We run a parcel service in a snowy town, and our own vehicle workshop will build what we ask for here.
We need a small driverless electric delivery vehicle with lockers, to replace van rounds in winter.

1. Six lockers, each opened only for its own recipient. Each takes a parcel of 250 x 250 x 500 mm. The payload is 90 kg in all.
2. We drive on the left, and people collect from the kerb. Doors lie between 500 and 1,500 mm above ground. They stay locked without power, but staff can still empty them.
3. The road class allows 2,500 mm length, 1,300 mm width and 2,000 mm height. Our trailer takes 550 kg, empty vehicle.
4. Laden, it does 15 km/h on packed snow, keeps going in loose level snow, and climbs and parks on 10°.
5. It turns round between kerbs 8.5 m apart.
6. Six hours of rounds between charges. Our depot chargers give 58 V and 30 A, plus 12 V for control. The battery must come out with the vehicle on its wheels.
7. A touch of 200 N at either end, anywhere across the wheels' width, stops it. So can a bystander on either side.
8. If power or control fails, it stops from 15 km/h within 5 m on a dry road, and stays put.
9. A dead, laden vehicle can be towed away.
10. Sliding into a kerb must not bend the wheels' mountings.
11. Our driving software needs a view all round, and of the kerb beside the nose. Road lights and a horn are required.
12. Outdoors down to -20 °C, in driven snow and salt slush.
13. Ten a year, at a middling price: no tooling that only a large series repays.

The workshop machines, welds, cuts and folds sheet, prints and assembles. Regular suppliers cast, forge, mould and form plastics, laminate, extrude, cut gears, coat, and make circuit boards and harnesses.

---

**What snow and kerbs ask**

I budget 400 kg empty, but adding up the pieces gives nearer 456. So I size for 546 kg laden, or 5.36 kN. A 10° slope then asks 5.36 x sin 10° = 0.93 kN at the tyres. For loose snow I take a tenth of the weight, about 535 N. For a kerb I take 6 kN on one wheel, a little over the whole weight, striking 85 mm above ground. A tow pulls with the full weight.

**Lockers above, battery below**

All doors face the kerb, on the left. I set them three wide and two high on a pitch of 380, from 598 to 1,358 mm above ground. Two columns of three would shorten the body, but even with the smallest cells the top floor would be about 1.2 m up, against 1.0 m here, and a narrow vehicle tips soon enough. Each opening is 308 x 330.

The battery lies under the lockers, in a bay between two 40 x 40 cross tubes. Lifting it out upward would mean emptying the lockers, and dropping it would need a lift. So it draws out to the right on locking slides rated at 100 kg a pair, for a pack of 50 kg. At an average of 700 W, six hours take 4.2 kWh. The pack holds 48 V x 100 Ah = 4.8 kWh.

The frame is welded steel tube, sawn and drilled in jigs, with laser-cut plate where joints bolt on. That suits ten a year, and a bent piece can be cut out and replaced. Main rails are 60 x 40 x 3. The upper frame is mostly 25 mm tube on eight M10 bolts, each through a welded sleeve so that it cannot crush the tube.

**Drive and rear axle**

Two hub motors would save the gearbox, but need two controllers and two parking brakes, and sit in the slush. I choose one 2 kW motor on a bought 18:1 transaxle with a limited-slip differential. Its rated 130 N m at the axle gives 130 / 0.23 = 565 N at the tyres, and its peak of 390 N m gives 1.7 kN. At 15 km/h the motor would turn at 3,120 rpm, of 3,200 allowed, but a loaded tyre rolls on about 3% less radius, which makes it 3,220.

The axle bolts to a triangular swing frame on one large ball joint, with two coil-over dampers and a sideways rod. A lengthwise blow of 6 kN on one wheel, 440 mm off centre, is held by the rod 458 mm behind the joint: 6 x 440 / 458 = 5.8 kN. The rod's 20 mm stud necks see 5,800 x 22 / 785 = 160 MPa.

**Front wheels and steering**

A beam axle in front would be simpler, but either carries the steering gear with it or lets the springs steer the wheels. Wishbones 215 mm long, with tie rods of 196 mm between ball centres, keep that effect small. The arms pivot between two 6 mm bulkheads.

The sideways kerb blow puts 6 x (317 - 85) / 174 = 8 kN into the lower ball joint. Its 14 mm neck, 15 mm long, then sees about 450 MPa, so this must be a hardened automotive stud. The 25 mm spindle sees 6,000 x 145 / 1,534 = 570 MPa, which is why it is heat-treated 42CrMo4. Knuckle plates are S355.

Turning a standing wheel on dry road takes about 1.28 kN x 0.8 x 0.09 m = 92 N m. At full lock, with the slant of the tie rods, the steering arms' levers are 62 and 119 mm, so the rack must push with 2.25 kN. The geared motor's peak of 30 N m on a pinion of 12.75 mm radius gives 2.35 kN, only 4% more, before friction in rack and joint. So the gear motor must be stronger. A worm stage, a universal joint and a rack in bronze bushes carry it.

**Stopping without current**

A motor brake alone would hold only the rear wheels. So an electric cylinder works a two-circuit hydraulic brake on all four discs. A magnet keeps a 1 kN spring cocked inside it; without current the spring makes 1,000 N / 284 mm² = 35 bar, which I estimate at 2,400 N from the tyres. A spring-applied brake on the motor parks the vehicle: 32 x 18 = 580 N m, against 0.93 kN x 0.23 m = 210 N m on the slope.

Side buttons, both bumpers and the controller's watchdog each open both loops of a safety relay. Behind the battery hatch a ratchet lever frees both spring brakes for towing, and its own switch keeps the vehicle from driving meanwhile. Both bumper beams have tow eyes.

Each bumper is hollow foam with a rib that presses on an air tube. Solid foam would spread a touch before the tube felt it.

**Skins that shrink**

Injection moulds are out at ten a year, and laminate costs hand work on every shell. I vacuum-form 4 mm ASA, and polycarbonate for the front window and the tail panel. In the cold the long shells shrink more than steel, the roof by about 4 mm. So roof and skirts sit on elastic beads 3 mm thick, and the polypropylene undertray has slots. Doors and flat sides are folded or laser-cut aluminium; small bezels and cups are printed nylon.

Doors have no handles. A motor latch stays locked without power, a sprung pin pushes the freed door ajar, and a slotted link stops it at 90°. With the right service panel off, a cord opens a dead latch.

**Sensors and cables**

A lidar stands on a mast, but the roof hides the ground behind it for about 13 m: 1,790 x 1,381 / 185. Cameras at nose, tail and both sides fill in, and a range sensor each side looks down at the kerb.

Power and most signals leave the sealed power box by separate grommets; the drive motor's encoder lead runs with its phase cables. Front brake hoses and sensor leads follow the upper wishbone and cross the pivot and kingpin on their axes, so that movement hardly pulls them. The screen's lead hangs in a loop behind its door's hinge.

**Order of work**

Chassis first, then steering gear, front corners and the complete rear axle. Brakes, power box, slides, undertray and front bumper follow, then deck, upper frame and wheels. Next come aprons, lockers, upper shells and roof sensors. Battery, skirts, hatch and the right-hand panels go on last, because they come off for service.

**Check against the brief**

The model that follows does not yet have the changes that I ask for here. All but the dolly hold up its release, and so does the buyer's answer on spare packs.

1. Lockers: met, 639 mm deep. In the locker behind the screen, a cable duct leaves 292 mm of the opening's width. Shelves are laid out for 90 kg in all.
2. Doors: met, 598 to 1,358 mm, locked without power, with release cords.
3. Size: met, 2,372 x 1,215 x 1,836 mm. Mass: met at about 456 kg, though over my own budget.
4. Packed snow at 15 km/h: the force is met by calculation, 430 N against about 270, but the speed is just missed, so the motor must be one allowed to turn faster. Loose snow: 565 N against an assumed 535, and not at full speed; to be tested. The slope: with 270 N for packed snow it takes 1.2 kN, which is within the motor's peak but twice its rated force, so it suits short climbs only. The driven wheels carry about 2.8 kN on the level and 3.2 uphill, so they need a friction of about 0.38 to climb, and a little more to park nose downhill on the motor's brake alone, where weight leaves them. Packed snow gives winter tyres 0.2 to 0.3, so the rear wheels need chains, with room for them to be worked out in the arches and beside the rear brake hoses, which pass close to the tyres. Parked, the vehicle must keep the hydraulic brake on too: four wheels need only 0.93 / 5.28 = 0.18. To be tested on snow.
5. Turning: met, about 7.4 m over the outer wheel and 7.9 m over the bumper.
6. Six hours: met only at an average of 700 W and with a new pack, to be tested. Aged to 80%, it lasts 4.8 x 0.8 / 0.7 = 5.5 hours, so the pack must be larger. Steady driving at 15 km/h on packed snow already takes 1.1 kW at the tyres. Ploughing loose snow at 10 km/h takes 1.5 kW at the tyres and empties the pack in three hours at most. May spare packs be swapped in on such days? The buyer must say. Charger and battery removal: met, but 50 kg is too heavy to lift off by hand, so the pack needs hoist eyes that screw in once it is drawn out, as the hatch leaves no room for them.
7. Touch: I estimate 110 N on a corner, and up to 180 N if the foam comes out stiffer. To be tested. Side buttons: one on each flank, but 444 mm up, where ISO 13850 recommends 600 to 1,700, so they must move up into the side panels.
8. Stopping: 2,400 N on 546 kg needs 2 m plus reaction. To be tested. It stays put with 2,400 N against the slope's 930 while the hydraulics hold pressure; how long they do must be measured.
9. Towing: to be tested. The brakes come free by hand, and I estimate 125 MPa at most in the tail frame, but the dead steering's worm may keep the front wheels from following a bend. So they must ride on a towing dolly with a turntable and a rigid drawbar, at 14 km/h at most, because the rear wheels still turn the motor. The hatch needs the coded key.
10. Kerb: to be tested. Knuckle plates and the ball studs' necks hold by calculation. But at the lower front stud's 26 mm collar the blow makes 8 kN x 22 mm = 176 N m, and an M12 nut's clamp of about 43 kN x 3.94 mm keeps that shut only to 169, so the stud must be larger. The front spindle's 20 mm spigot relies on its nut's clamp, and the rear half-shafts see the spindle's 570 MPa beside a keyway. The blow bends both with 6 kN x 145 mm = 870 N m, but an M16 nut's clamp of about 80 kN, times the 5.8 mm core radius of the spigot's shoulder, keeps that shut only to 464 N m, and across the keyway the half-shafts see 870,000 / 1,252 = 695 MPa, close to the yield of even the spindle's steel. So both must be thicker, the spigot with a larger nut and the half-shafts in that heat-treated steel.
11. View: sensors fitted, coverage to be tested. Horn: met. Lights: fitted, but the front indicators sit on the flanks, so their view from ahead is to be tested. The nose hides each from the far side, so the headlamps must have indicators built in.
12. Cold and slush: seals, beads, bumper foam and iced latches to be tested at -20 °C, and the painted steel in salt spray.
13. Tooling: met, with simple forming tools and one foam mould for each bumper. Price: not costed, so quotes must come in before release.

Weak spots remain. I estimate that it tips at 0.56 g with the load in the upper lockers, while full lock at 15 km/h makes 0.62 g. So the controller limits speed and steering together, to 9 km/h at full lock. The front tyre clears its arch by an estimated 13 mm at full lock on the bump stop, which packed snow could fill. So the controller must stop the vehicle when the steering lags its command. The underside clears 116 mm empty, but only about 75 on the stops, so the depth of loose snow that it can cross must be tested.

design.py (build123d, millimetres) builds the pieces and their assembly, and ends with product, the parts list, where each made piece names the folder of its shop programs. Its other words: bodies: what moves as one, the first standing still; joins: how the copies of a body hold; joints: a tree, each at 0 in the pose drawn; stops: copies that meet at the end of a range; loops: pins that close a linkage; couples: gears, screws, belts and cables; followers: pushed along until they touch; rolls: how it runs on the floor; springs: their two ends; cables: drawn only; order: each copy with the way it comes from, and how far; show: about six seconds of the product at work; along: threaded on before the wire is fixed; carries: the load of its use; yearly: how many are made in a year; spec: the ratings, loads, sizes and flows of such a product; drives: what moves each axis; tools: tool points with their payload. Part 1 of 7:

FILE: design.py
"""Driverless locker vehicle for snow. The nose points to -y, the lockers to +x (its left); y = 0 is the front axle."""

from functools import cache
from math import acos, asin, atan2, cos, degrees, hypot, pi, radians, sin, sqrt, tan

from build123d import *


# ---------------------------------------------------------------- sizes

LEFT, RIGHT, FRONT, REAR, UP, DOWN = (1, 0, 0), (-1, 0, 0), (0, -1, 0), (0, 1, 0), (0, 0, 1), (0, 0, -1)
SIDES = (1, -1)  # left, right
ENDS = (-1, 1)  # nose, tail

# Wheels
WHEELBASE, WHEEL_X, TYRE_R, TYRE_W = 1400, 440, 230, 140
AXLE_Z, MID_Y = TYRE_R, WHEELBASE / 2
TREAD_BLOCKS, COVER_R = 36, 152
WHEEL_PCD, WHEEL_OFFSET, RIM_DISC, RIM_BORE, RIM_BOSS, WHEEL_PITCH = 100, 20, 4, 60.1, 5, 1.5  # 10-inch rim, 4 x M12 x 1.5 on 100 with 60 degree seats

# Body
HALF_W, HALF_L, BOW_R, CORNER_R, LEAN = 575, 1090, 3500, 165, 2  # the plan at the belt; the tail mirrors the nose
HEM_Z, BELT_Z, EAVE_Z, ROOF_Z = 185, 540, 1400, 1605
SHOULDER_W, CROWN_CORNER_R = 245, 90
WALL = 4
SEAM, NOSE_Y, TAIL_Y, WINDOW_X = 2, -20, 1510, 400  # seams between bonded shells are filled with sealant, which is not drawn
FLANGE_W, FLANGE_R, RIB_T, BELT_RIB_T, LAP_W, SEAM_RIB_T, CLEAT_W, BOND_LINE = 54, 12, 10, 20, 30, 25, 20, 0.05
BEAD_T, BEAD_W = 3, 20  # the elastic joint between a long shell and metal
APRON_Y, SKIRT_Y = 20, 1445
ARCH_R, ARCH_BEVEL, ARCH_BEVEL_DEPTH, ARCH_DEPTH = 255, 25, 6, 30
SPAT_Y, SPAT_Z, SPAT_R, SPAT_RISE, SPAT_TILT, SPAT_FLANK = 1390, 205, 262, 19, 3.6, 17
LAMP_X, LAMP_Z, LAMP_D, LAMP_OPENING = 280, 370, 125, (135, 140, 55)
LAMP_SEAT_Y, LAMP_SCREW_R = -358, 70
STOP_Y, STOP_Z, STOP_D, STOP_DEPTH = 1062, 444, 80, 34
INLET_Y, INLET_Z, INLET_SIZE = 393, 444, (78, 88, 10)
HATCH_W, HATCH_Z, HATCH_LAP = 550, 410, 22  # battery hatch in the right skirt
BUMPER_Z, BUMPER_H, BUMPER_X, BUMPER_Y, BUMPER_SWEEP, BUMPER_WING = 150, 60, 590, -468, 34, -325
TAIL_BUMPER_X, TAIL_BUMPER_Z, TAIL_STANDOFF = 535, 220, 36  # it stands behind the apron and covers both wheel tracks
SWITCH_Y = 345  # the service switch, in the right skirt
STRIP_Y, STRIP_Z, STRIP_W, STRIP_T, CLIP_ZS = -48, (548, 1325), 36, 10, (600, 863, 1126)
BEZEL_Z, BEZEL_W, NOSE_CAMERA_Z, EYE_X = 1303, (190, 216), 1348, 60
BEZEL_FLOOR_Y, CAMERA_SCREW_X = -338, 20
SLOT_Y, SLOT_Z, SLOT_SIZE, SLOT_DEPTH, SIDE_CAMERA_Z = 168, 1294, (72, 108), 26, 1316
RECESS_Y, RECESS_Z, RECESS_DEPTH = (20, 330), (625, 940), 200
LIDAR_Y, LIDAR_Z, LIDAR_D, LIDAR_H = 134, 1736, 100, 100
ANTENNA_YS, ANTENNA_D = (547, 1416), 130

# Lockers
DOOR_X, DOOR_Y, DOOR_Z, DOOR_PITCH, DOOR_GAP, COLUMNS, ROWS = 546, 368, 598, 380, 4, 3, 2
DOOR_SIZE = DOOR_PITCH - DOOR_GAP
DOORS = [(DOOR_Y + column * DOOR_PITCH, DOOR_Z + row * DOOR_PITCH) for row in range(ROWS) for column in range(COLUMNS)]
SCREEN_DOOR, SCREEN_SIZE, HEADER_H = 4, (275, 205), 18
LOCKER_END_Y, LOCKER_TOP_Z = DOOR_Y + COLUMNS * DOOR_PITCH, DOOR_Z + ROWS * DOOR_PITCH
SKIN, DOOR_DEPTH, PIVOT_IN, PIVOT_BACK, HINGE_D, DOOR_SWING = 1.5, 18, 11, 10, 5, 90  # an open door stays clear of its neighbour's sweep
FACE_X, FACE_T, LUG_T, LOCKER_BACK_X, WALL_OFFSET, SHELF_T, SHELF_LIP = 521, 2, 2, -120, 28, 2, 20  # a locker is an arm deep
OPENING_Y, OPENING_Z, GASKET_W, GASKET_T = (38, 346), (24, 354), 10, 8.5  # from a door's corner
STRIKE_Y, LATCH_X, LATCH_THROW, LATCH_SCREWS = 338, 503, 10, [(372, -12), (372, 12)]
STRIKE_SCREWS, EJECTOR_AT, EJECTOR_STROKE = [(-12, -7), (-12, 7)], (369, 235), 30
CHECK_EYE, CHECK_PIN, CHECK_Z = (-24, 130), (-45, 180), 351  # a door check's pins, from the hinge
CHECK_W, CHECK_T, CHECK_EYE_T, CHECK_SHOULDER, CHECK_WASHER_T = 18, 5, 4, (7, 8), 0.5
VESA = 75  # VESA MIS-D

# Chassis, of 40 x 40 and 60 x 40 tube and braces of 30 x 30, with the heavy wall where a thick lug is welded on
TUBE, RAIL_H, TUBE_WALL, RAIL_WALL, HEAVY_WALL = 40, 60, 2, 3, 4
SPINE_H, BRACE, BRACE_ANGLE, TAIL_POST_X, TAIL_STRUT_X = 30, 30, 45, 160, 205  # the spines are low, and pass 8.5 under the rack's bellows
LOW_Z, RAIL_Z, DECK_T = 150, 503, 3
LOW_UNDER, LOW_TOP, RAIL_UNDER, DECK_UNDER = LOW_Z - TUBE / 2, LOW_Z + TUBE / 2, RAIL_Z - RAIL_H / 2, RAIL_Z + RAIL_H / 2
DECK_Z, SPINE_Z, SPINE_TOP = DECK_UNDER + DECK_T, LOW_UNDER + SPINE_H / 2, LOW_UNDER + SPINE_H
RAIL_X, SPINE_X, BAY_X, OUTRIGGER_X, BEAM_X = 250, 70, 400, 530, 380
BEAM_Y, BAY_YS, TOW_EYE_L = -350, (410, 1000), 60
END_YS, BAY_Y = (BEAM_Y, WHEELBASE - BEAM_Y), sum(BAY_YS) / 2
BUMPER_BOLT_XS, BUMPER_PLATE_T, BUMPER_PLATE_H, BUMPER_OVERHANG = (-340, -180, 180, 340), 15, 46, 40
BUMPER_PLATE_X, TAIL_PLATE_X = BUMPER_X - BUMPER_OVERHANG, TAIL_BUMPER_X - BUMPER_OVERHANG
STAY_SCREW_X, UNDERTRAY_SCREW_XS, UNDERTRAY_SCREW_Y = 380, (-320, -110, 110, 320), 100
UNDERTRAY_SLOT_L, WIDE_WASHER = 12, (5.3, 15, 1)  # ISO 7093-1
BULKHEAD_Y, BULKHEAD_T, PLATE = 75, 6, 10
TUBE_PLUG_HEAD, TUBE_PLUG_L, TUBE_PLUG_RIBS = 3, 12, (2, 5, 8)  # in the open ends of bumper beams and bay crosses
CRUSH_D, CRUSH_HOLE = 16, 16.2  # wherever a bolt passes through a tube, a sleeve is welded in
LINER_X, LINER_R, LINER_T, LINER_SCREW_XS = (290, 525), 300, 3, (330, 470)
LINER_STAY_X, LINER_STAY_W, LINER_STAY_T, LINER_FOOT_X, LINER_FOOT_Z = 405, 130, 2, 50, 210  # a stay's middle, width and sheet; its two screws

# Upper frame, of 25 x 25 x 1.5 tube on cross bars of 50 x 25 x 2
BAR, BAR_WALL, CROSS_BAR_H, BAR_SLEEVE_L = 25, 1.5, 50, 30
BAR_X = FACE_X - FACE_T - BAR / 2
POST_YS = (NOSE_Y + 2 + BAR / 2, DOOR_Y - 4 - BAR / 2, LOCKER_END_Y + 32 + BAR / 2)
TOP_Z, TOP_RAIL_Y = EAVE_Z - 6, (-80, 1640)
BOWS = [(NOSE_Y + (SEAM_RIB_T + BAR) / 2 + BEAD_T, 1), (POST_YS[1], -1), (870, 1), (1350, 1)]  # place, and the way its flanges point
FRAME_BOLTS = [(s * RAIL_X, y) for y in POST_YS[1:] for s in SIDES] + [(s * BAR_X, y) for y in BAY_YS for s in SIDES]
RIB_SCREW_X, RIB_SCREW_Y = LINER_STAY_X + LINER_FOOT_X, -325
RIB_SCREWS = {e: [(s * x, y) for x, y in spots for s in SIDES] for e, spots in zip(ENDS, (((RIB_SCREW_X, RIB_SCREW_Y), (545, -100)), ((RIB_SCREW_X, WHEELBASE - RIB_SCREW_Y), (545, 1590))))}
TOP_RIB_SCREW_YS = {-1: -55, 1: 1600}
SKIRT_SCREW_X, SKIRT_SCREW_YS, SKIRT_RAIL_L = 478, (MID_Y - 375, MID_Y, MID_Y + 375), 1240
COAMING_W, COAMING_T, COAMING_WALL, DRIP_T, DRIP_OVERHANG = 30, 20, 2, 3, 6  # the frames of the two service openings, and the drip strip over them
COAMING_YS, COAMING_Z = (NOSE_Y + 1, DOOR_Y + 2, LOCKER_END_Y), (BELT_Z + 1, EAVE_Z - DRIP_T)
PANEL_SCREW_YS, PANEL_SCREW_INSET = ((30, 320), (430, 770, 1110, 1450)), 10
MAST_PCD, MAST_D, LIDAR_PCD, MAST_PLATE, PEDESTAL_SCREW_X = 120, 80, 56, 6, 95

# Front suspension and hubs
PIVOT_X, KINGPIN_X, ARM_ZS, WHEEL_TRAVEL = 150, 365, (143, 317), 40
ARM_L, PIVOT_TUBE_D, BUSH_D, BUSH_FLANGE, SLEEVE_D = KINGPIN_X - PIVOT_X, 32, 22, 4, 16
JOINT_D, JOINT_DEPTH, STUD_SEAT, STUD_END = 32, 17, 22, 49
ARM_STUD, TIE_STUD = (25, 14, 26), (19, 10, 18)  # ball, neck and collar of the wishbones' joints, and of the tie rods'
WEB_X, DISC_X, DISC_D, DISC_T, DISC_PCD, TONE_R, TONE_HOLES = 400, 418, 190, 4, 69, 57, 24
HUB_X, HUB_FACE, BEARING = DISC_X + DISC_T, WHEEL_X + WHEEL_OFFSET - DISC_X - DISC_T, (25, 52, 37)
WEB_T, STEER_ARM_ROOT = 15, 26  # the knuckle's web, and half the length of its weld to the steering arm
WEB_BACK = WEB_X - WEB_T
CALLIPER_SCREWS = [(-80, -22), (-80, 22)]
EYE_W, CLEVIS_T, CLEVIS_EYE, DAMPER_X, STROKE = 32, 4, 22, 290, 26
CLEVIS_W = EYE_W + 0.4  # the bolt draws the cheeks onto the damper's eye
FRONT_EYES = ((DAMPER_X, 0, ARM_ZS[0] + PLATE / 2 + CLEVIS_EYE), (RAIL_X, 0, RAIL_UNDER - TUBE - CLEVIS_EYE))
DAMPER_L = (Vector(FRONT_EYES[1]) - Vector(FRONT_EYES[0])).length
SPRING_SEATS, SPRING_D, SPRING_WIRE, SPRING_TURNS, HELPER_L = (56, DAMPER_L - 36), 66, 10, 8, 14

# Steering
STEER_ARM, ACKERMANN, RACK_Y, RACK_TRAVEL, RACK_D, RACK_FLAT = 120, 18, 120, 48, 20, 68
RACK_VENT_Z = 9  # a flat along the rack lets the air of one bellows through the bushes into the other
MODULE, PINION_TEETH, BACKLASH, RACK_PITCH_LINE, RACK_GAPS = 1.5, 17, 0.1, 5.5, 25
RACK_Z = ARM_ZS[0] + 2 * STUD_SEAT + PLATE
PINION_R = MODULE * PINION_TEETH / 2
PINION_Z = RACK_Z + RACK_PITCH_LINE + PINION_R
HOUSING_X, HOUSING_Z, HOUSING_DEPTH, RACK_BUSH_D, RACK_BUSH_FLANGE = 48, (171, 243), 72, 25, 10
GEAR_SCREWS = [(s * 36, z) for s in SIDES for z in (180, 234)]
RACK_END, SOCKET_L, ROD_END_L, CROSS_PIN_Y, CROSS_PIN_D = HOUSING_X + RACK_BUSH_FLANGE + RACK_TRAVEL, 26, 36, 56, 5
TIE_INNER = (RACK_END + SOCKET_L, RACK_Y, RACK_Z)
TIE_OUTER = (KINGPIN_X - STEER_ARM * sin(radians(ACKERMANN)), STEER_ARM * cos(radians(ACKERMANN)), RACK_Z)
TIE_L = (Vector(TIE_OUTER) - Vector(TIE_INNER)).length

# Rear axle
LUG_L, SADDLE_Y, SADDLE_T, PAD_X, PAD_T, PAD_BOLT_Y, SWING_ENDS = 60, (1262, 1478), 12, 200, 14, 42, ((35, 1128), (205, 1385))
AXLE_JOINT_D, AXLE_BALL_D, AXLE_STUD_D, AXLE_STUD_SEAT, AXLE_STUD_END = 42, 34, 20, 32, 68
SWING_PIVOT = (0, BAY_YS[1] + TUBE / 2 + LUG_L, LOW_TOP - AXLE_STUD_SEAT)
SADDLE_Z = SWING_PIVOT[2] + PLATE / 2 + TUBE + SADDLE_T
REAR_EYE_Y, REAR_EYE_ZS = 1290, (SADDLE_Z + CLEVIS_EYE, RAIL_UNDER - CLEVIS_EYE)
REAR_EYES = ((RAIL_X, REAR_EYE_Y, REAR_EYE_ZS[0]), (RAIL_X, REAR_EYE_Y - sqrt(DAMPER_L**2 - (REAR_EYE_ZS[1] - REAR_EYE_ZS[0]) ** 2), REAR_EYE_ZS[1]))
STABILISER_Y, STABILISER_Z = SADDLE_Y[1] + LUG_L, SADDLE_Z - SADDLE_T + AXLE_STUD_SEAT
STABILISER_END_L, STABILISER_SHANK, STABILISER_FLATS, STABILISER_THREAD = 46, (34, 74), 24, 36
STABILISER_POST_Y, STABILISER_POST_Z = STABILISER_Y + LUG_L + TUBE / 2, STABILISER_Z + AXLE_STUD_SEAT + PLATE
GEAR_STAGES, GEARBOX_X, GEARBOX_RISE = ((136, 32), (102, 24)), 55, 45  # pitch diameters of wheel and pinion, from the axle up
LAYSHAFT, MOTOR_AXIS = (tuple(d * f(radians(GEARBOX_RISE)) for f in (cos, sin)) for d in (sum(GEAR_STAGES[0]) / 2, sum(map(sum, GEAR_STAGES)) / 2))
MOTOR_D, MOTOR_L, PARK_BRAKE_D, PARK_BRAKE_L, PARK_BRAKE_PCD = 120, 195, 128, 56, 112
MOTOR_PCD, MOTOR_PILOT, MOTOR_PILOT_L = 145, 110, 3  # the flange of a size 130 servo motor

# Brake actuator, battery and electrics
BRAKE_Y, BRAKE_Z, BRAKE_X, BRAKE_STROKE, BRAKE_BOLT_Y, BRACKET_W, BRACKET_T = 295, 218, 88, 28, 28, 84, 4
BATTERY_X, BATTERY_W, BATTERY_H, BATTERY_LOCK_X, BATTERY_LOCK_Y, CRADLE_T, CRADLE_H = (-400, 110), 480, 220, -370, 200, 3, 50
SLIDE_X, SLIDE_Z, SLIDE_H, SLIDE_W, CARRIER_T = (-570, 130), 203, 53, 19, 5
SLIDE_HOLE_X, SLIDE_SLOT_XS, SLIDE_SLOT_L = -200, (-530, -430, 0, 110), 7.5
SLIDE_SCREW_XS, CRADLE_SCREW_XS = sorted((SLIDE_HOLE_X, *SLIDE_SLOT_XS)), (-375, -230, -60, 85)
BEARER_Y, BEARER_H, BEARER_W, BEARER_T, BOX_SCREW_Y = (BAY_YS[1] - BAY_YS[0] - TUBE) / 2, 33, 32, 3, 256
CRADLE_Y = BEARER_Y - CARRIER_T - SLIDE_W
RELEASE_X, RELEASE_FOOT, RELEASE_PIVOT_Z, RELEASE_L, RELEASE_SWING = -325, 38, 30, 240, 60
RELEASE_BLADE, BOWDEN_SEATS = 8, [(16, -5, 2 * RELEASE_PIVOT_Z), (23, -5, 2 * RELEASE_PIVOT_Z)]
INTERLOCK, INTERLOCK_Z, INTERLOCK_GAP, INTERLOCK_SCREWS = (26, 36, 13), 158, 3, [(0, -11), (0, 11)]  # the lever's safety switch and its magnet
BOX_X, BOX_W, BOX_L, BOX_H, BOX_T, BOX_SCREW_X = 270, 260, 540, 150, 2, 105
BOX_Z, GROMMET_D, GROMMET_Z, BOX_GROMMET_XS, LID_SCREW_X = LOW_TOP + BEARER_H, 60, 90, (-85, 70), 115
DECK_GROMMETS = [(-170, 290), (170, 290)]
TRAY_Y, TRAY_SIZE, TRAY_T, ISOLATOR_H = 0, (500, 420), 3, 20
TRAY_Z, ISOLATORS = DECK_Z + ISOLATOR_H + TRAY_T, [(s * 190, TRAY_Y + e * 185) for s in SIDES for e in ENDS]
# Boxed units: centre (x, y) and size; each has two feet along x
BOX_UNITS = {"Motor controller": ((-20, 170), (150, 110, 52)), "Vehicle controller": ((40, -190), (110, 80, 34)), "Converter 24 V": ((35, -95), (130, 75, 36)),
             "Converter 12 V": ((35, -5), (130, 75, 36)), "Contactor": ((-78, 70), (54, 54, 62)), "Main fuse": ((-88, -22), (44, 104, 34)),
             "Safety relay": ((-88, -130), (44, 100, 24)), "Charge relay": ((-88, -208), (44, 44, 24))}
TRAY_UNITS = {"Computer": ((0, -80), (290, 180, 76)), "Router": ((-165, 90), (100, 80, 30)), "Network switch": ((165, 90), (100, 70, 30)),
              "Inertial unit": ((0, 60), (50, 50, 24)), "Backup battery": ((0, 150), (160, 70, 98))}
CLINCH_D, CLINCH_H = 5.4, 2  # shank and body of an M4 clinch nut
RIVET_NUT_D, RIVET_NUT_L, PLUG_NUT_D, PLUG_NUT_L, INSERT_D, INSERT_L = 7, 17, 11, 14, 6, 10  # M5 and M8 rivet nuts, and the M5 insert
FOOT, FOOT_T = 8, 3  # a foot's hole stands this far from its unit
BOARD_T, STANDOFF_H, BOARD_INSET = 1.6, 8, 4
STOP_BOARD, STOP_BOARD_AT = (100, 60), (50, 75)
LOCKER_BOARD, LOCKER_BOARD_AT = (130, 70), (590, 1080)
# Where each socket of a board has its first pin
STOP_PLUGS = {"supply": (-36, -21), "controller": (-26, -21), "contactor": (-2, -21), "brake": (15, -21), "cylinder": (27, -21), "steering": (39, 0), "relay": (-24, 0), "release": (-8, 10),
              "left button": (-36, 21), "right button": (-18, 21), "front bumper": (0, 21), "tail bumper": (18, 21)}
LOCKER_PLUGS = {"supply": (-50, -26), "computer": (-30, -26), **{f"latch {k + 1}": (-48 + 18 * k, 26) for k in range(6)}}
HORN_AT, BUMPER_SWITCH_X, SWITCH_PORT = (-150, RAIL_Z), 250, 30

# Fasteners: head diameter of ISO 4762; diameter and height of ISO 7380; across flats, head and nut heights of ISO 4017 and ISO 7040
CAP_HEAD = {3: 5.5, 4: 7, 6: 10, 8: 13, 10: 16}
BUTTON_HEAD = {3: (5.7, 1.65), 4: (7.6, 2.2), 5: (9.5, 2.75), 8: (14, 4.4)}
HEXAGON = {6: (10, 4, 5.2, 7), 8: (13, 5.3, 6.8, 9.2), 10: (16, 6.4, 8.4, 11.4), 12: (18, 7.5, 10.8, 14.4), 16: (24, 10, 14.8, 19.6)}
CLEAR = {3: 3.4, 4: 4.5, 5: 5.5, 6: 6.6, 8: 9, 10: 11, 12: 13}
TAPPING_D, PILOT = 4.8, 3.8

# ---------------------------------------------------------------- features and places

CUT, KEEP = Mode.SUBTRACT, Mode.INTERSECT


def at(point, way=UP, across=None):
    """The place at point whose z points along way, and whose x along across."""
    return Plane(point, x_dir=across, z_dir=way).location


def lying(point, way):
    """The place whose z points along a level way, and whose y is up."""
    return at(point, way, Vector(UP).cross(Vector(way)))


def side(s, point):
    return (s * point[0], *point[1:])


def flipped(s, point):
    """The place of a piece that is symmetric about its XY plane: the right one is the left one turned over."""
    return Pos(side(s, point)) * Rot(0, 90 - 90 * s, 0)


def turned_round(e):
    """Leaves a piece at the nose, or takes it to the tail."""
    return Pos(0, MID_Y + e * MID_Y) * Rot(0, 0, 90 + 90 * e)


def inset_at(z):
    return (z - BELT_Z) * tan(radians(LEAN))


def on_flank(s, y, z):
    """The place on the leaning side of the body whose z points out and whose y up the wall."""
    return at((s * (HALF_W - inset_at(z)), y, z), (s * cos(radians(LEAN)), 0, sin(radians(LEAN))), (0, s, 0))


def circle_of(diameter, count, start=0):
    return [(diameter / 2 * cos(radians(start + 360 * k / count)), diameter / 2 * sin(radians(start + 360 * k / count))) for k in range(count)]


def corners_of(size, inset=0):
    return [(s * (size[0] / 2 - inset), e * (size[1] / 2 - inset)) for s in SIDES for e in ENDS]


def feet(size):
    return [(s * (size[0] / 2 + FOOT), 0) for s in SIDES]


def both(size):
    return (-size, size)


def outline(*corners):
    """A sketch through corners (x, y), or (x, y, radius) where they are rounded."""
    with BuildSketch() as sketch:
        Polygon(*[c[:2] for c in corners], align=None)
        for x, y, radius in (c for c in corners if len(c) > 2):
            fillet(sketch.vertices().sort_by_distance((x, y, 0))[0], radius)
    return sketch.sketch


def symmetric(*corners):
    """An outline from its half on the +x side."""
    return outline(*corners, *[(-c[0], *c[1:]) for c in reversed(corners) if c[0]])


def folded(thickness, *points, radius=None):
    """The section of a bent sheet: one face runs through points, and the metal lies to their left."""
    radius, points = radius or thickness, [Vector(p) for p in points]
    ways = [(b - a).normalized() for a, b in zip(points, points[1:])]
    near, far = [], []
    for k, point in enumerate(points):
        before, after = ways[max(k - 1, 0)], ways[min(k, len(ways) - 1)]
        across = point + Vector(UP).cross(before + after) * thickness / (1 + before.dot(after))
        radii = [(), ()] if k in (0, len(ways)) else [(radius + thickness,), (radius,)][:: 1 if before.cross(after).Z > 0 else -1]
        near.append((point.X, point.Y, *radii[0]))
        far.append((across.X, across.Y, *radii[1]))
    return outline(*near, *reversed(far))


def channel(thickness, width, height):
    return folded(thickness, (-width / 2, height), (-width / 2, 0), (width / 2, 0), (width / 2, height))


def block(x, y, z, mode=Mode.ADD):
    """A box between two values on each axis."""
    with Locations((sum(x) / 2, sum(y) / 2, sum(z) / 2)):
        Box(*(abs(b - a) for a, b in (x, y, z)), mode=mode)


def rod(diameter, start, end, mode=Mode.ADD):
    """A cylinder between two points."""
    start, end = Vector(start), Vector(end)
    with Locations(at((start + end) / 2, end - start)):
        Cylinder(diameter / 2, (end - start).length, mode=mode)


def holes(diameter, *spots):
    with Locations(*spots):
        Circle(diameter / 2, mode=CUT)


def bores(diameter, spots, z0, z1):
    """Holes along z."""
    with Locations(*[(x, y, (z0 + z1) / 2) for x, y in spots]):
        Cylinder(diameter / 2, abs(z1 - z0), mode=CUT)


def blind_hole(diameter, point, way, depth, core=None):
    """A hole that ends in its drill's point; with core, a tapped one whose drill goes on for three pitches."""
    drill = core or diameter
    end = depth + 3 * (diameter - drill)
    steps = [(drill / 2, depth), (drill / 2, end)] if core else []
    spun([(0, 0), (diameter / 2, 0), (diameter / 2, depth), *steps, (0, end + drill / 2 / tan(radians(59)))], CUT, at(point, way))


def spun(profile, mode=Mode.ADD, place=Location()):
    """A body of revolution about the place's z from a closed profile of (radius, z)."""
    revolve(place * (Plane.XZ * outline(*profile)), Axis.Z.located(place), mode=mode)


def prism(sketch, plane, start, end, mode=Mode.ADD):
    """A sketch drawn out from start to end along its plane's normal."""
    extrude(plane.offset(start) * sketch, end - start, dir=plane.z_dir, mode=mode)


def rounded(width, height, radius, centre=(0, 0)):
    with BuildSketch() as sketch:
        with Locations(centre):
            RectangleRounded(width, height, radius)
    return sketch.sketch


def hexagon(across_flats):
    return outline(*circle_of(across_flats / cos(radians(30)), 6))


def tray(thickness, width, length, height):
    """A sheet with all four edges bent up; the corners are relieved."""
    prism(channel(thickness, width, height), Plane.XZ, *both(length / 2 - 2 * thickness - 0.5))
    prism(channel(thickness, length, height), Plane.YZ, *both(width / 2 - 2 * thickness - 0.5))


def box_tube(width, height, wall, end, start=0):
    """A length of box section along z."""
    prism(rounded(width, height, 1.5 * wall), Plane.XY, start, end)
    prism(rounded(width - 2 * wall, height - 2 * wall, wall / 2), Plane.XY, start, end, CUT)


def thread(d, start, end, male=False, pitch=None):
    return {"male": male, "d": d, "pitch": pitch or {3: 0.5, 4: 0.7, 5: 0.8, 6: 1, 8: 1.25, 10: 1.5, 12: 1.75, 16: 2}[d], "from": list(start), "to": list(end)}


# ---------------------------------------------------------------- standard fasteners


def screw_shank(d, length):
    spun([(0, -length), (d / 2 - 0.5, -length), (d / 2, 0.5 - length), (d / 2, 0), (0, 0)])


@cache
def make_cap_screw(d, length):
    with BuildPart() as screw:
        screw_shank(d, length)
        spun([(0, 0), (CAP_HEAD[d] / 2, 0), (CAP_HEAD[d] / 2, 0.9 * d), (CAP_HEAD[d] / 2 - 0.1 * d, d), (0, d)])
        prism(hexagon(0.8 * d), Plane.XY, 0.45 * d, d, CUT)
    return screw.part


@cache
def make_button_screw(d, length):
    across, height = BUTTON_HEAD[d]
    with BuildPart() as screw:
        screw_shank(d, length)
        spun([(0, 0), (across / 2, 0), (across / 2, 0.2 * height), (0.4 * across, 0.7 * height), (0.22 * across, height), (0, height)])
        prism(hexagon(0.6 * d), Plane.XY, 0.3 * height, height, CUT)
    return screw.part


@cache
def make_security_screw(length):
    """M5 button head; the pin in its socket takes only the operator's coded key."""
    with BuildPart() as screw:
        add(make_button_screw(5, length))
        rod(1.2, (0, 0, 0), (0, 0, BUTTON_HEAD[5][1]))
    return screw.part


@cache
def make_hex_bolt(d, length):
    with BuildPart() as bolt:
        screw_shank(d, length)
        prism(hexagon(HEXAGON[d][0]), Plane.XY, 0, HEXAGON[d][1])
    return bolt.part


@cache
def make_tapping_screw(length):
    r = TAPPING_D / 2
    with BuildPart() as screw:
        spun([(0, -length), (0.5, -length), (r, 3.8 - length), (r, 0), (4.55, 0), (4.55, 2.3), (3, 3.9), (0, 3.9)])
        block(both(2.2), both(0.5), (2, 4), CUT)
        block(both(0.5), both(2.2), (2, 4), CUT)
    return screw.part


@cache
def make_lock_nut(d):
    flats, _, height, overall = HEXAGON[d]
    with BuildPart() as nut:
        prism(hexagon(flats), Plane.XY, 0, height)
        spun([(0, height), (0.47 * flats, height), (0.4 * flats, overall), (0, overall)])
        bores(d, [(0, 0)], 0, overall)
    return nut.part


@cache
def make_thin_nut(d, flats, height):
    with BuildPart() as nut:
        prism(hexagon(flats), Plane.XY, 0, height)
        bores(d, [(0, 0)], 0, height)
    return nut.part


@cache
def make_ring(bore, outside, height):
    """A washer, spacer or standoff."""
    with BuildPart() as ring:
        rod(outside, (0, 0, 0), (0, 0, height))
        bores(bore, [(0, 0)], 0, height)
    return ring.part


def make_clinch_nut(blind=False):
    """Its body stands on the sheet; the blind kind keeps water out."""
    r, shank = CLINCH_D / 2 + 0.02, CLINCH_H if blind else 0.9
    end = [(2, 6), (0, 6), (0, 9), (3, 9), (3, CLINCH_H)] if blind else [(2, CLINCH_H)]
    with BuildPart() as nut:
        spun([*end, (3.95, CLINCH_H), (3.95, 0), (r, 0), (r, -shank), (2, -shank)])
    return nut.part


def make_rivet_nut(head=0):
    """Knurled, with a closed end, and flush unless it has a head. The fold that holds it behind the wall is not drawn"""
    r = RIVET_NUT_D / 2 + 0.02
    rim = [(r, -head), (5, -head), (5, 0)] if head else [(r, 0)]
    with BuildPart() as nut:
        spun([(2.5, 0), (2.5, 2 - RIVET_NUT_L), (0, 2 - RIVET_NUT_L), (0, -RIVET_NUT_L), (r - 0.5, -RIVET_NUT_L), (r, 0.5 - RIVET_NUT_L), *rim])
    return nut.part


def make_insert():
    with BuildPart() as insert:
        spun([(2.5, 0), (INSERT_D / 2, 0), (INSERT_D / 2, -INSERT_L), (2.5, -INSERT_L)])
    return insert.part


def make_set_screw():
    with BuildPart() as screw:
        screw_shank(8, 10)
        prism(hexagon(4), Plane.XY, -3.9, 0, CUT)
    return screw.part


def make_cross_pin():  # coiled spring pin to ISO 8748, as fitted
    r = CROSS_PIN_D / 2 + 0.02
    with BuildPart() as pin:
        spun([(1.4, 0), (2.1, 0), (r, 1), (r, 23), (2.1, 24), (1.4, 24)])
    return pin.part


def make_key():  # DIN 6885 A, 8 x 7 x 32
    with BuildPart() as key:
        with BuildSketch():
            SlotOverall(32, 8)
        extrude(amount=7)
    return key.part


# ---------------------------------------------------------------- chassis
# Tubes lie along their z, with their y upward; closed ones have a vent for welding. Vents get cavity wax and plugs, which are not drawn

VENT = 4
POST_L = RAIL_UNDER - LOW_TOP


def vent(z):
    rod(VENT, (0, 0, z), (TUBE, 0, z), CUT)


def make_rail():
    start = BEAM_Y - TUBE / 2
    with BuildPart() as tube:
        box_tube(TUBE, RAIL_H, RAIL_WALL, WHEELBASE - 2 * start)
        for y in POST_YS[1:]:
            rod(CRUSH_HOLE, (0, -RAIL_H, y - start), (0, RAIL_H, y - start), CUT)
    return tube.part


def make_cross_member():
    """The vent takes the horn's rivet nut on the front one."""
    half = RAIL_X - TUBE / 2
    with BuildPart() as tube:
        box_tube(TUBE, RAIL_H, TUBE_WALL, 2 * half)
        rod(RIVET_NUT_D, (0, 0, half + HORN_AT[0]), (TUBE, 0, half + HORN_AT[0]), CUT)
    return tube.part


def make_outrigger():
    start = RAIL_X + TUBE / 2
    with BuildPart() as tube:
        box_tube(TUBE, RAIL_H, TUBE_WALL, OUTRIGGER_X - start)
        rod(CRUSH_HOLE, (0, -RAIL_H, BAR_X - start), (0, RAIL_H, BAR_X - start), CUT)
    return tube.part


def vented_tube(length, wall=TUBE_WALL, height=TUBE):
    with BuildPart() as tube:
        box_tube(TUBE, height, wall, length)
        vent(length / 2)
    return tube.part


def make_chassis_post():
    return vented_tube(POST_L)


def make_stabiliser_post():
    return vented_tube(RAIL_UNDER - STABILISER_POST_Z, HEAVY_WALL)


BRACE_Z = STABILISER_POST_Z + BRACE
STRUT_WAY = Vector(0, STABILISER_POST_Y - END_YS[1], POST_L)
# The length of the centre line, and the mitres at foot and head
STABILISER_BRACE = ((RAIL_UNDER - BRACE_Z) / sin(radians(BRACE_ANGLE)), -BRACE_ANGLE, 90 - BRACE_ANGLE)
TAIL_STRUT = (STRUT_WAY.length, *[STRUT_WAY.get_angle(Vector(UP))] * 2)


def brace(length, foot, head):
    """A mitred tube; its x points down."""
    cut = lambda z, mitre: [(x, z + x * tan(radians(mitre))) for x in both(BRACE)]
    with BuildPart() as tube:
        box_tube(BRACE, BRACE, TUBE_WALL, length + BRACE, -BRACE)
        prism(outline(*cut(0, foot), *reversed(cut(length, head))), Plane.XZ, *both(BRACE), KEEP)
        vent(length / 2)
    return tube.part


def make_stabiliser_brace():
    """From the post's foot to the cross member. A kerb's blow of 6 kN on one rear wheel puts 5.8 kN into the stabiliser rod, 95 MPa into the post and 140 into the brace."""
    return brace(*STABILISER_BRACE)


def make_tail_strut():
    """Braces the tail's beam lengthwise. A tow with the laden weight, 5.3 kN, puts at most 125 MPa into beam, struts and rails."""
    return brace(*TAIL_STRUT)


def make_bay_rail():
    """The vents take the undertray's rivet nuts."""
    with BuildPart() as tube:
        box_tube(TUBE, TUBE, TUBE_WALL, 2 * BEARER_Y)
        for y in both(UNDERTRAY_SCREW_Y):
            rod(RIVET_NUT_D, (0, 0, BEARER_Y + y), (0, -TUBE, BEARER_Y + y), CUT)
    return tube.part


def make_spine():
    return vented_tube(BAY_YS[0] - BEAM_Y - TUBE, RAIL_WALL, SPINE_H)


def make_damper_bridge():
    return vented_tube(2 * BULKHEAD_Y)


def make_bay_cross():
    with BuildPart() as tube:
        box_tube(TUBE, TUBE, HEAVY_WALL, 2 * BAY_X)
        for x in (*both(STAY_SCREW_X), *UNDERTRAY_SCREW_XS):
            rod(RIVET_NUT_D, (0, 0, BAY_X + x), (0, -TUBE, BAY_X + x), CUT)
        for x in both(RELEASE_FOOT):
            rod(RIVET_NUT_D, (0, 0, BAY_X + RELEASE_X + x), (0, TUBE, BAY_X + RELEASE_X + x), CUT)
    return tube.part


def make_bumper_beam():
    with BuildPart() as tube:
        box_tube(TUBE, TUBE, HEAVY_WALL, 2 * BEAM_X)
        for x in BUMPER_BOLT_XS:
            rod(CRUSH_HOLE, (-TUBE, 0, BEAM_X + x), (TUBE, 0, BEAM_X + x), CUT)
        rod(RIVET_NUT_D, (0, 0, BEAM_X + BUMPER_SWITCH_X), (0, TUBE, BEAM_X + BUMPER_SWITCH_X), CUT)
    return tube.part


def make_tube_plug():
    """Its head covers the sawn end of a tube, and its ribs are 0.3 a side over the bore; z points out of the tube."""
    bore = TUBE - 2 * HEAVY_WALL
    with BuildPart() as plug:
        prism(rounded(TUBE, TUBE, 1.5 * HEAVY_WALL), Plane.XY, 0, TUBE_PLUG_HEAD)
        fillet(plug.edges().group_by(Axis.Z)[-1], 2)
        prism(rounded(bore - 2, bore - 2, 2), Plane.XY, -TUBE_PLUG_L, 0)
        for depth in TUBE_PLUG_RIBS:
            prism(rounded(bore + 0.6, bore + 0.6, 2.5), Plane.XY, -depth - 1, -depth)
        prism(rounded(bore - 7, bore - 7, 1), Plane.XY, -TUBE_PLUG_L, 0, CUT)
    return plug.part


def make_crush_sleeve(length):
    return make_ring(CLEAR[10], CRUSH_D, length)


def make_bulkhead():
    """Carries the wishbone pivots, and the steering gear or its motor; the spine tubes pass through it."""
    waist, top = PIVOT_X + 22, RAIL_X + TUBE / 2
    with BuildPart() as plate:
        with BuildSketch():
            add(symmetric((waist, 116, 15), (waist, 340, 30), (225, 427, 10), (top, 427, 5), (top, RAIL_UNDER)))
            add(symmetric((105, 280, 20), (105, 350, 20), (165, 440, 12)), mode=CUT)
            with Locations(*[(s * SPINE_X, SPINE_Z) for s in SIDES]):
                RectangleRounded(TUBE + 0.4, SPINE_H + 0.4, 2, mode=CUT)
            holes(10.2, *[(s * PIVOT_X, z) for s in SIDES for z in ARM_ZS])
            holes(27, (0, PINION_Z))
            holes(6, *GEAR_SCREWS)
        extrude(amount=BULKHEAD_T)
    return plate.part


def make_clevis():
    with BuildPart() as clevis:
        prism(channel(CLEVIS_T, CLEVIS_W + 2 * CLEVIS_T, CLEVIS_EYE + 14), Plane.YZ, *both(16))
        prism(symmetric((16, 0), (16, CLEVIS_EYE + 14, 12)), Plane.XZ, *both(CLEVIS_W), KEEP)
        rod(10.2, (0, -CLEVIS_W, CLEVIS_EYE), (0, CLEVIS_W, CLEVIS_EYE), CUT)
    return clevis.part


def make_joint_lug():
    """Takes a stud of the stabiliser at its origin; at -y it laps under the saddle, or is the foot of the post. The kerb's blow twists and bends it with 200 MPa."""
    with BuildPart() as lug:
        with BuildSketch():
            add(symmetric((32, -LUG_L - TUBE - 8, 6), (32, 30, 26)))
            holes(AXLE_STUD_D, (0, 0))
        extrude(amount=-PLATE)
    return lug.part


def make_swing_lug():
    """Laps the tube, and spreads the rear axle's thrust along it."""
    root = -LUG_L - TUBE + 8
    with BuildPart() as lug:
        with BuildSketch():
            add(symmetric((90, root, 5), (90, 8 - LUG_L, 10), (22, 24, 16)))
            holes(AXLE_STUD_D, (0, 0))
        extrude(amount=PLATE)
    return lug.part


def make_tow_eye():
    """Welded under a bumper beam, for a tow strap or a lashing."""
    with BuildPart() as eye:
        with BuildSketch():
            add(symmetric((32, 5 - TUBE / 2, 4), (32, TOW_EYE_L + 32, 30)))
            holes(32, (0, TOW_EYE_L))
        extrude(amount=-PLATE)
    return eye.part


def make_box_bearer():
    """A channel along x that opens toward +y; the power box stands on it."""
    with BuildPart() as bearer:
        prism(folded(BEARER_T, (BEARER_W, BEARER_H / 2), (0, BEARER_H / 2), (0, -BEARER_H / 2), (BEARER_W, -BEARER_H / 2)), Plane.YZ, *both(BOX_W / 2))
        bores(RIVET_NUT_D, [(s * BOX_SCREW_X, BEARER_Y - BOX_SCREW_Y) for s in SIDES], *both(BEARER_H))
    return bearer.part


def make_slide_carrier():
    """Welded along the inside of a bay cross; it holds a battery slide out to the hatch. y points up."""
    (tip, root), top = SLIDE_X, SLIDE_Z + SLIDE_H / 2
    with BuildPart() as plate:
        with BuildSketch():
            add(outline((root, LOW_Z + 5, 4), (root, top, 4), (tip, top, 4), (tip, HEM_Z, 4), (-BAY_X - 20, LOW_Z + 5, 40)))
            with Locations((-RAIL_X, LOW_Z)):
                Rectangle(TUBE + 2, TUBE, mode=CUT)
            holes(5, *[(x, SLIDE_Z) for x in SLIDE_SCREW_XS])
        extrude(amount=CARRIER_T / 2, both=True)
    return plate.part


def make_brake_bracket():
    with BuildPart() as bracket:
        prism(channel(BRACKET_T, 2 * BRAKE_X, BRAKE_Z - SPINE_TOP + 28), Plane.XZ, *both(BRACKET_W / 2))
        z = BRAKE_Z - SPINE_TOP
        for diameter, y in ((26, 0), (CLEAR[8], -BRAKE_BOLT_Y), (CLEAR[8], BRAKE_BOLT_Y)):
            rod(diameter, (-BRAKE_X, y, z), (BRAKE_X, y, z), CUT)
    return bracket.part


def make_brake_tie():
    """Joins the bracket's legs in line with the cylinder's thrust."""
    with BuildPart() as tie:
        prism(rounded(2 * BRAKE_X, 50, 2), Plane.XY, 0, BRACKET_T)
    return tie.part


def make_undertray():
    """Its slots point at its middle, so that it shrinks and grows on the steel; it slides under wide washers, whose screws take 1 N m."""
    with BuildPart() as sheet:
        with BuildSketch():
            RectangleRounded(2 * UNDERTRAY_SCREW_XS[-1] + 50, BAY_YS[1] - BAY_YS[0] + TUBE, 15)
            for x, y in [(x, y - BAY_Y) for x in UNDERTRAY_SCREW_XS for y in BAY_YS] + corners_of((2 * RAIL_X, 2 * UNDERTRAY_SCREW_Y)):
                with Locations((x, y)):
                    SlotOverall(UNDERTRAY_SLOT_L, CLEAR[5], rotation=degrees(atan2(y, x)), mode=CUT)
        extrude(amount=-LINER_T)
    return sheet.part


def make_deck():
    with BuildPart() as deck:
        with BuildSketch():
            add(plan(BELT_Z, FLANGE_R + 1))
            holes(CLEAR[10], *FRAME_BOLTS)
            holes(GROMMET_D, *DECK_GROMMETS)
            holes(CLEAR[6], *ISOLATORS)
            holes(CLEAR[5], *RIB_SCREWS[-1], *RIB_SCREWS[1])
            holes(RIVET_NUT_D, *[(s * SKIRT_SCREW_X, y) for s in SIDES for y in SKIRT_SCREW_YS])
            holes(RIVET_NUT_D, *[(s * x, y) for s in SIDES for x in LINER_SCREW_XS for y in (0, WHEELBASE)])
            holes(12, *HINGES)  # with the skirt off, a hinge rod is drawn out through here
        extrude(amount=-DECK_T)
    return deck.part


def make_arch_liner():
    """Hot-bent over the wheel; the origin is on the axle, in the middle of the vehicle."""
    top, foot = DECK_UNDER - AXLE_Z, HEM_Z - AXLE_Z
    with BuildPart() as liner:
        prism(folded(LINER_T, (LINER_R + LINER_T, foot), (LINER_R + LINER_T, top), (-LINER_R - LINER_T, top), (-LINER_R - LINER_T, foot), radius=220), Plane.YZ, *LINER_X)
        bores(CLEAR[5], [(x, 0) for x in LINER_SCREW_XS], 0, top)
        for x in both(LINER_FOOT_X):
            rod(CLEAR[6], *[(LINER_STAY_X + x, y, LINER_FOOT_Z - AXLE_Z) for y in both(LINER_BACK)], CUT)
    return liner.part


LINER_BACK = LINER_R + LINER_T
# From the back of a liner's leg to its weld on a bumper beam, on the front bay cross and on the rear one
LINER_STAY_LS = {"End": -BEAM_Y - LINER_BACK, "Front": BAY_YS[0] - LINER_BACK, "Rear": WHEELBASE - BAY_YS[1] - LINER_BACK - 10}


def make_liner_stay(kind):
    """An angle that holds the foot of an arch liner; the holes in its floor drain it, and let a driver through to the apron's screw."""
    height = LINER_FOOT_Z - LOW_TOP
    with BuildPart() as stay:
        prism(folded(LINER_STAY_T, (0, height + 15), (0, 0), (LINER_STAY_LS[kind], 0)), Plane.YZ, *both(LINER_STAY_W / 2))
        for x in both(LINER_FOOT_X):
            rod(RIVET_NUT_D, (x, 0, height), (x, LINER_STAY_T, height), CUT)
        bores(18, [(x, -RIB_SCREW_Y - LINER_BACK) for x in both(LINER_FOOT_X)], 0, LINER_STAY_T)
    return stay.part


# ---------------------------------------------------------------- suspension

# The bulkheads are welded on jig spacers, and masked there. A sleeve goes in with 0.3 of play, which its bolt draws shut; the arm then has 0.8 of end play.
SLEEVE_L, SLEEVE_BORE, SLEEVE_LEAD = 2 * BULKHEAD_Y - 0.3, 11, 0.5
PIVOT_TUBE_L = SLEEVE_L - 2 * BUSH_FLANGE - 0.8
PIVOT_TUBE = [(BUSH_D / 2 + 0.5, 0), (PIVOT_TUBE_D / 2 - 0.5, 0), (PIVOT_TUBE_D / 2, 0.5), (PIVOT_TUBE_D / 2, PIVOT_TUBE_L - 0.5), (PIVOT_TUBE_D / 2 - 0.5, PIVOT_TUBE_L),
              (BUSH_D / 2 + 0.5, PIVOT_TUBE_L), (BUSH_D / 2, PIVOT_TUBE_L - 0.5), (BUSH_D / 2, 0.5)]


def bush_profile(bore, seat, flange, length):
    """The outside of a flanged bush, from its nose to the back of the flange; z = 0 is under the flange."""
    return [(seat / 2 - 0.5, length), (seat / 2, length - 1), (seat / 2, 0), (PIVOT_TUBE_D / 2, 0), (PIVOT_TUBE_D / 2, -flange)], bore


# Pressing closes the bores, by 0.12 and by 0.04
PIVOT_BUSH = bush_profile(SLEEVE_D + 0.25, BUSH_D + 0.1, BUSH_FLANGE, 25)
RACK_BUSH = bush_profile(RACK_D + 0.09, RACK_BUSH_D + 0.05, RACK_BUSH_FLANGE, 22)


def flanged_bush(outside, bore):
    nose, back = outside[0][1], outside[-1][1]
    with BuildPart() as bush:
        spun([*outside, (bore / 2 + 0.4, back), (bore / 2, back + 0.4), (bore / 2, nose - 0.4), (bore / 2 + 0.4, nose)])
    return bush.part


def make_pivot_bush():
    return flanged_bush(*PIVOT_BUSH)


def make_pivot_tube():
    with BuildPart() as tube:
        spun(PIVOT_TUBE)
    return tube.part


def make_pivot_sleeve():
    """Clamped between the bulkheads; the bushes turn on it."""
    with BuildPart() as sleeve:
        rod(SLEEVE_D, (0, 0, 0), (0, 0, SLEEVE_L))
        chamfer(sleeve.edges().filter_by(GeomType.CIRCLE), SLEEVE_LEAD)
        bores(SLEEVE_BORE, [(0, 0)], 0, SLEEVE_L)
    return sleeve.part


def wishbone(shoulder, window):
    """The plate of an arm, with its pivot on the y axis; the ball joint is pressed into its tip."""
    root, half, tip = PIVOT_TUBE_D / 2, 60, ARM_L + JOINT_D / 2 + PLATE
    with BuildPart() as arm:
        with BuildSketch():
            add(outline((root, -half), (shoulder, -half, 30), (tip, -22, 21), (tip, 22, 21), (shoulder, half, 30), (root, half)))
            add(window, mode=CUT)
            holes(JOINT_D, (ARM_L, 0))
        extrude(amount=PLATE / 2, both=True)
    return arm.part


def make_lower_wishbone():
    return wishbone(60, outline((38, -28, 10), (105, -16, 10), (105, 16, 10), (38, 28, 10)))


def make_upper_wishbone():
    """The damper passes through its window."""
    return wishbone(150, outline((40, -42, 15), (168, -42, 35), (168, 42, 35), (40, 42, 15)))


def ball_seat(mouth, ball=TIE_STUD[0]):
    """Hollows a socket round the origin, open toward +z by a cone of that half angle."""
    Sphere(ball / 2 + 0.05, mode=CUT)
    spun([(0, 0), (20 * tan(radians(mouth)), 20), (0, 20)], CUT)


def make_ball_joint_housing():
    r = JOINT_D / 2 + 0.02
    with BuildPart() as housing:
        spun([(0, -JOINT_DEPTH), (11, -JOINT_DEPTH), (15.5, -8), (20, -8), (20, -PLATE / 2), (r, -PLATE / 2), (r, 7.5), (r - 1, 8.5), (0, 8.5)])
        ball_seat(52, ARM_STUD[0])
    return housing.part

def make_ball_stud(ball, neck, collar):
    with BuildPart() as stud:
        Sphere(ball / 2)
        spun([(0, 0), (neck / 2, 0), (neck / 2, 15), (collar / 2, 18), (collar / 2, STUD_SEAT), (6, STUD_SEAT), (6, STUD_END - 1), (5, STUD_END), (0, STUD_END)])
    return stud.part


def make_axle_joint_housing():
    r = AXLE_JOINT_D / 2 + 0.03
    with BuildPart() as housing:
        spun([(0, -22), (14, -22), (21, -10), (26, -10), (26, -PLATE / 2), (r, -PLATE / 2), (r, 10), (r - 1, 11), (0, 11)])
        ball_seat(52, AXLE_BALL_D)
    return housing.part


AXLE_STUD_THREAD = AXLE_STUD_SEAT + PLATE - 1


def make_axle_joint_stud():
    """Takes all of the rear axle's thrust: a kerb's blow of 6 kN bends its neck with 170 MPa."""
    r = AXLE_STUD_D / 2
    with BuildPart() as stud:
        Sphere(AXLE_BALL_D / 2)
        spun([(0, 0), (r, 0), (r, 22, 4), (17, 27), (17, AXLE_STUD_SEAT), (r - 0.01, AXLE_STUD_SEAT), (r - 0.01, AXLE_STUD_THREAD - 0.5), (r - 0.5, AXLE_STUD_THREAD), (8, AXLE_STUD_THREAD),
              (8, AXLE_STUD_END - 1), (7, AXLE_STUD_END), (0, AXLE_STUD_END)])
    return stud.part


def make_rod_end_housing():
    """Its M12 shank points along +x."""
    with BuildPart() as housing:
        spun([(0, -14), (14, -14, 5), (14, 6.5, 2), (0, 6.5)])
        spun([(0, 8), (6.5, 8), (6.5, 22), (6, 23), (6, 59), (5, 60), (0, 60)], place=at((0, 0, 0), LEFT))
        ball_seat(52)
    return housing.part


def make_stabiliser_end():
    """Its M16 shank points along +x; the stud is the size of the axle joint's, and 5.8 kN bends its neck with 160 MPa."""
    root, tip = STABILISER_SHANK
    with BuildPart() as housing:
        spun([(0, -22), (24, -22, 8), (24, 11, 2), (0, 11)])
        spun([(0, 16), (8.5, 16), (8.5, root - 1), (8, root), (8, tip - 1), (7, tip), (0, tip)], place=at((0, 0, 0), LEFT))
        ball_seat(52, AXLE_BALL_D)
    return housing.part


def make_rack_socket():
    with BuildPart() as socket:
        spun([(0, -SOCKET_L - 16), (5, -SOCKET_L - 16), (6, -SOCKET_L - 15), (6, -SOCKET_L), (16, -SOCKET_L), (16, 2), (13, 5), (0, 5)])
        ball_seat(56)
    return socket.part


def knuckle_outline():
    """The face that carries spindle, calliper and speed sensor; x points rearward, y up."""
    return outline((26, -72, 8), (26, -22, 10), (TONE_R + 13, -12, 10), (TONE_R + 13, 12, 10), (26, 22, 10), (26, 72, 8), (-26, 72, 8), (-26, 40, 10),
                   (-93, 35, 12), (-93, -35, 12), (-26, -40, 10), (-26, -72, 8))


def make_knuckle_web():
    with BuildPart() as web:
        with BuildSketch():
            add(knuckle_outline())
            holes(20, (0, 0))
            holes(CLEAR[8], *CALLIPER_SCREWS)
            holes(8, (TONE_R, 0))
        extrude(amount=WEB_T / 2, both=True)
    return web.part


def make_knuckle_lug():
    root = WEB_BACK - KINGPIN_X
    with BuildPart() as lug:
        with BuildSketch():
            add(outline((root, -20), (root, 20), (-18, 18, 16), (-18, -18, 16)))
            holes(12, (0, 0))
        extrude(amount=PLATE / 2, both=True)
    return lug.part


def make_steering_arm():
    """The knuckle's lower lug; it leans inward so that the inner wheel turns further."""
    root, x, y = WEB_BACK - KINGPIN_X, TIE_OUTER[0] - KINGPIN_X, TIE_OUTER[1]
    with BuildPart() as arm:
        with BuildSketch():
            add(outline((root, -STEER_ARM_ROOT), (root, STEER_ARM_ROOT), (8, 34, 15), (x + 10, y + 21, 14), (x - 21, y + 11, 14), (-18, 10, 30), (-18, -STEER_ARM_ROOT, 16)))
            holes(12, (0, 0), (x, y))
        extrude(amount=PLATE / 2, both=True)
    return arm.part


SEAT_Z, SEAT_R = HUB_X - WEB_X, BEARING[0] / 2 - 0.005  # the standing ring slides on, and the nut clamps it
RUN_OUT = 3  # of the M16 threads
SEAT_END, PILOT_END, SPINDLE_ENDS = SEAT_Z + BEARING[2] - RUN_OUT, RUN_OUT - WEB_T, (-WEB_T - 26, SEAT_Z + BEARING[2] + 27)
SPINDLE_IN = [(6.5, SPINDLE_ENDS[0]), (8, SPINDLE_ENDS[0] + 1.5), (8, PILOT_END), (9.5, PILOT_END), (9.985, PILOT_END + 0.5), (9.985, 0), (17.5, 0), (18, 0.5)]
SPINDLE_OUT = [(6.5, SPINDLE_ENDS[1]), (8, SPINDLE_ENDS[1] - 1.5), (8, SEAT_END), (12, SEAT_END), (SEAT_R, SEAT_END - 1), (SEAT_R, SEAT_Z), (16.5, SEAT_Z), (18, SEAT_Z - 1.5)]


def make_spindle():
    with BuildPart() as spindle:
        spun([(0, SPINDLE_ENDS[0]), *SPINDLE_IN, *reversed(SPINDLE_OUT), (0, SPINDLE_ENDS[1])])
    return spindle.part


def damper_eye(z):
    rod(30, (0, -7, z), (0, 7, z))


def damper_eye_seat(z):
    with Locations((0, 0, z)):
        Sphere(10.05, mode=CUT)


PISTON_Z, GUIDE_T = 108, 10


def make_damper_body():
    """Along z from its lower eye; the piston stops on the rod guide in rebound."""
    top, seat = PISTON_Z + STROKE, SPRING_SEATS[0] - HELPER_L
    with BuildPart() as body:
        spun([(0, 13), (7, 13), (18, 24), (18, seat - 6), (34, seat - 6), (34, seat), (18, seat), (18, top + GUIDE_T),
              (6.05, top + GUIDE_T), (6.05, top), (14, top), (14, 30), (0, 30)])
        damper_eye(0)
        damper_eye_seat(0)
    return body.part


def make_damper_rod():
    """Piston, rod, bump stop, upper spring seat and eye."""
    bump, seat = PISTON_Z + 2 * STROKE + GUIDE_T, SPRING_SEATS[1]
    with BuildPart() as piston:
        spun([(0, PISTON_Z - 12), (13.95, PISTON_Z - 12), (13.95, PISTON_Z), (6, PISTON_Z), (6, bump), (13, bump), (17, seat), (34, seat), (34, seat + 6),
              (7, seat + 8), (7, DAMPER_L - 13), (0, DAMPER_L - 13)])
        damper_eye(DAMPER_L)
        damper_eye_seat(DAMPER_L)
    return piston.part
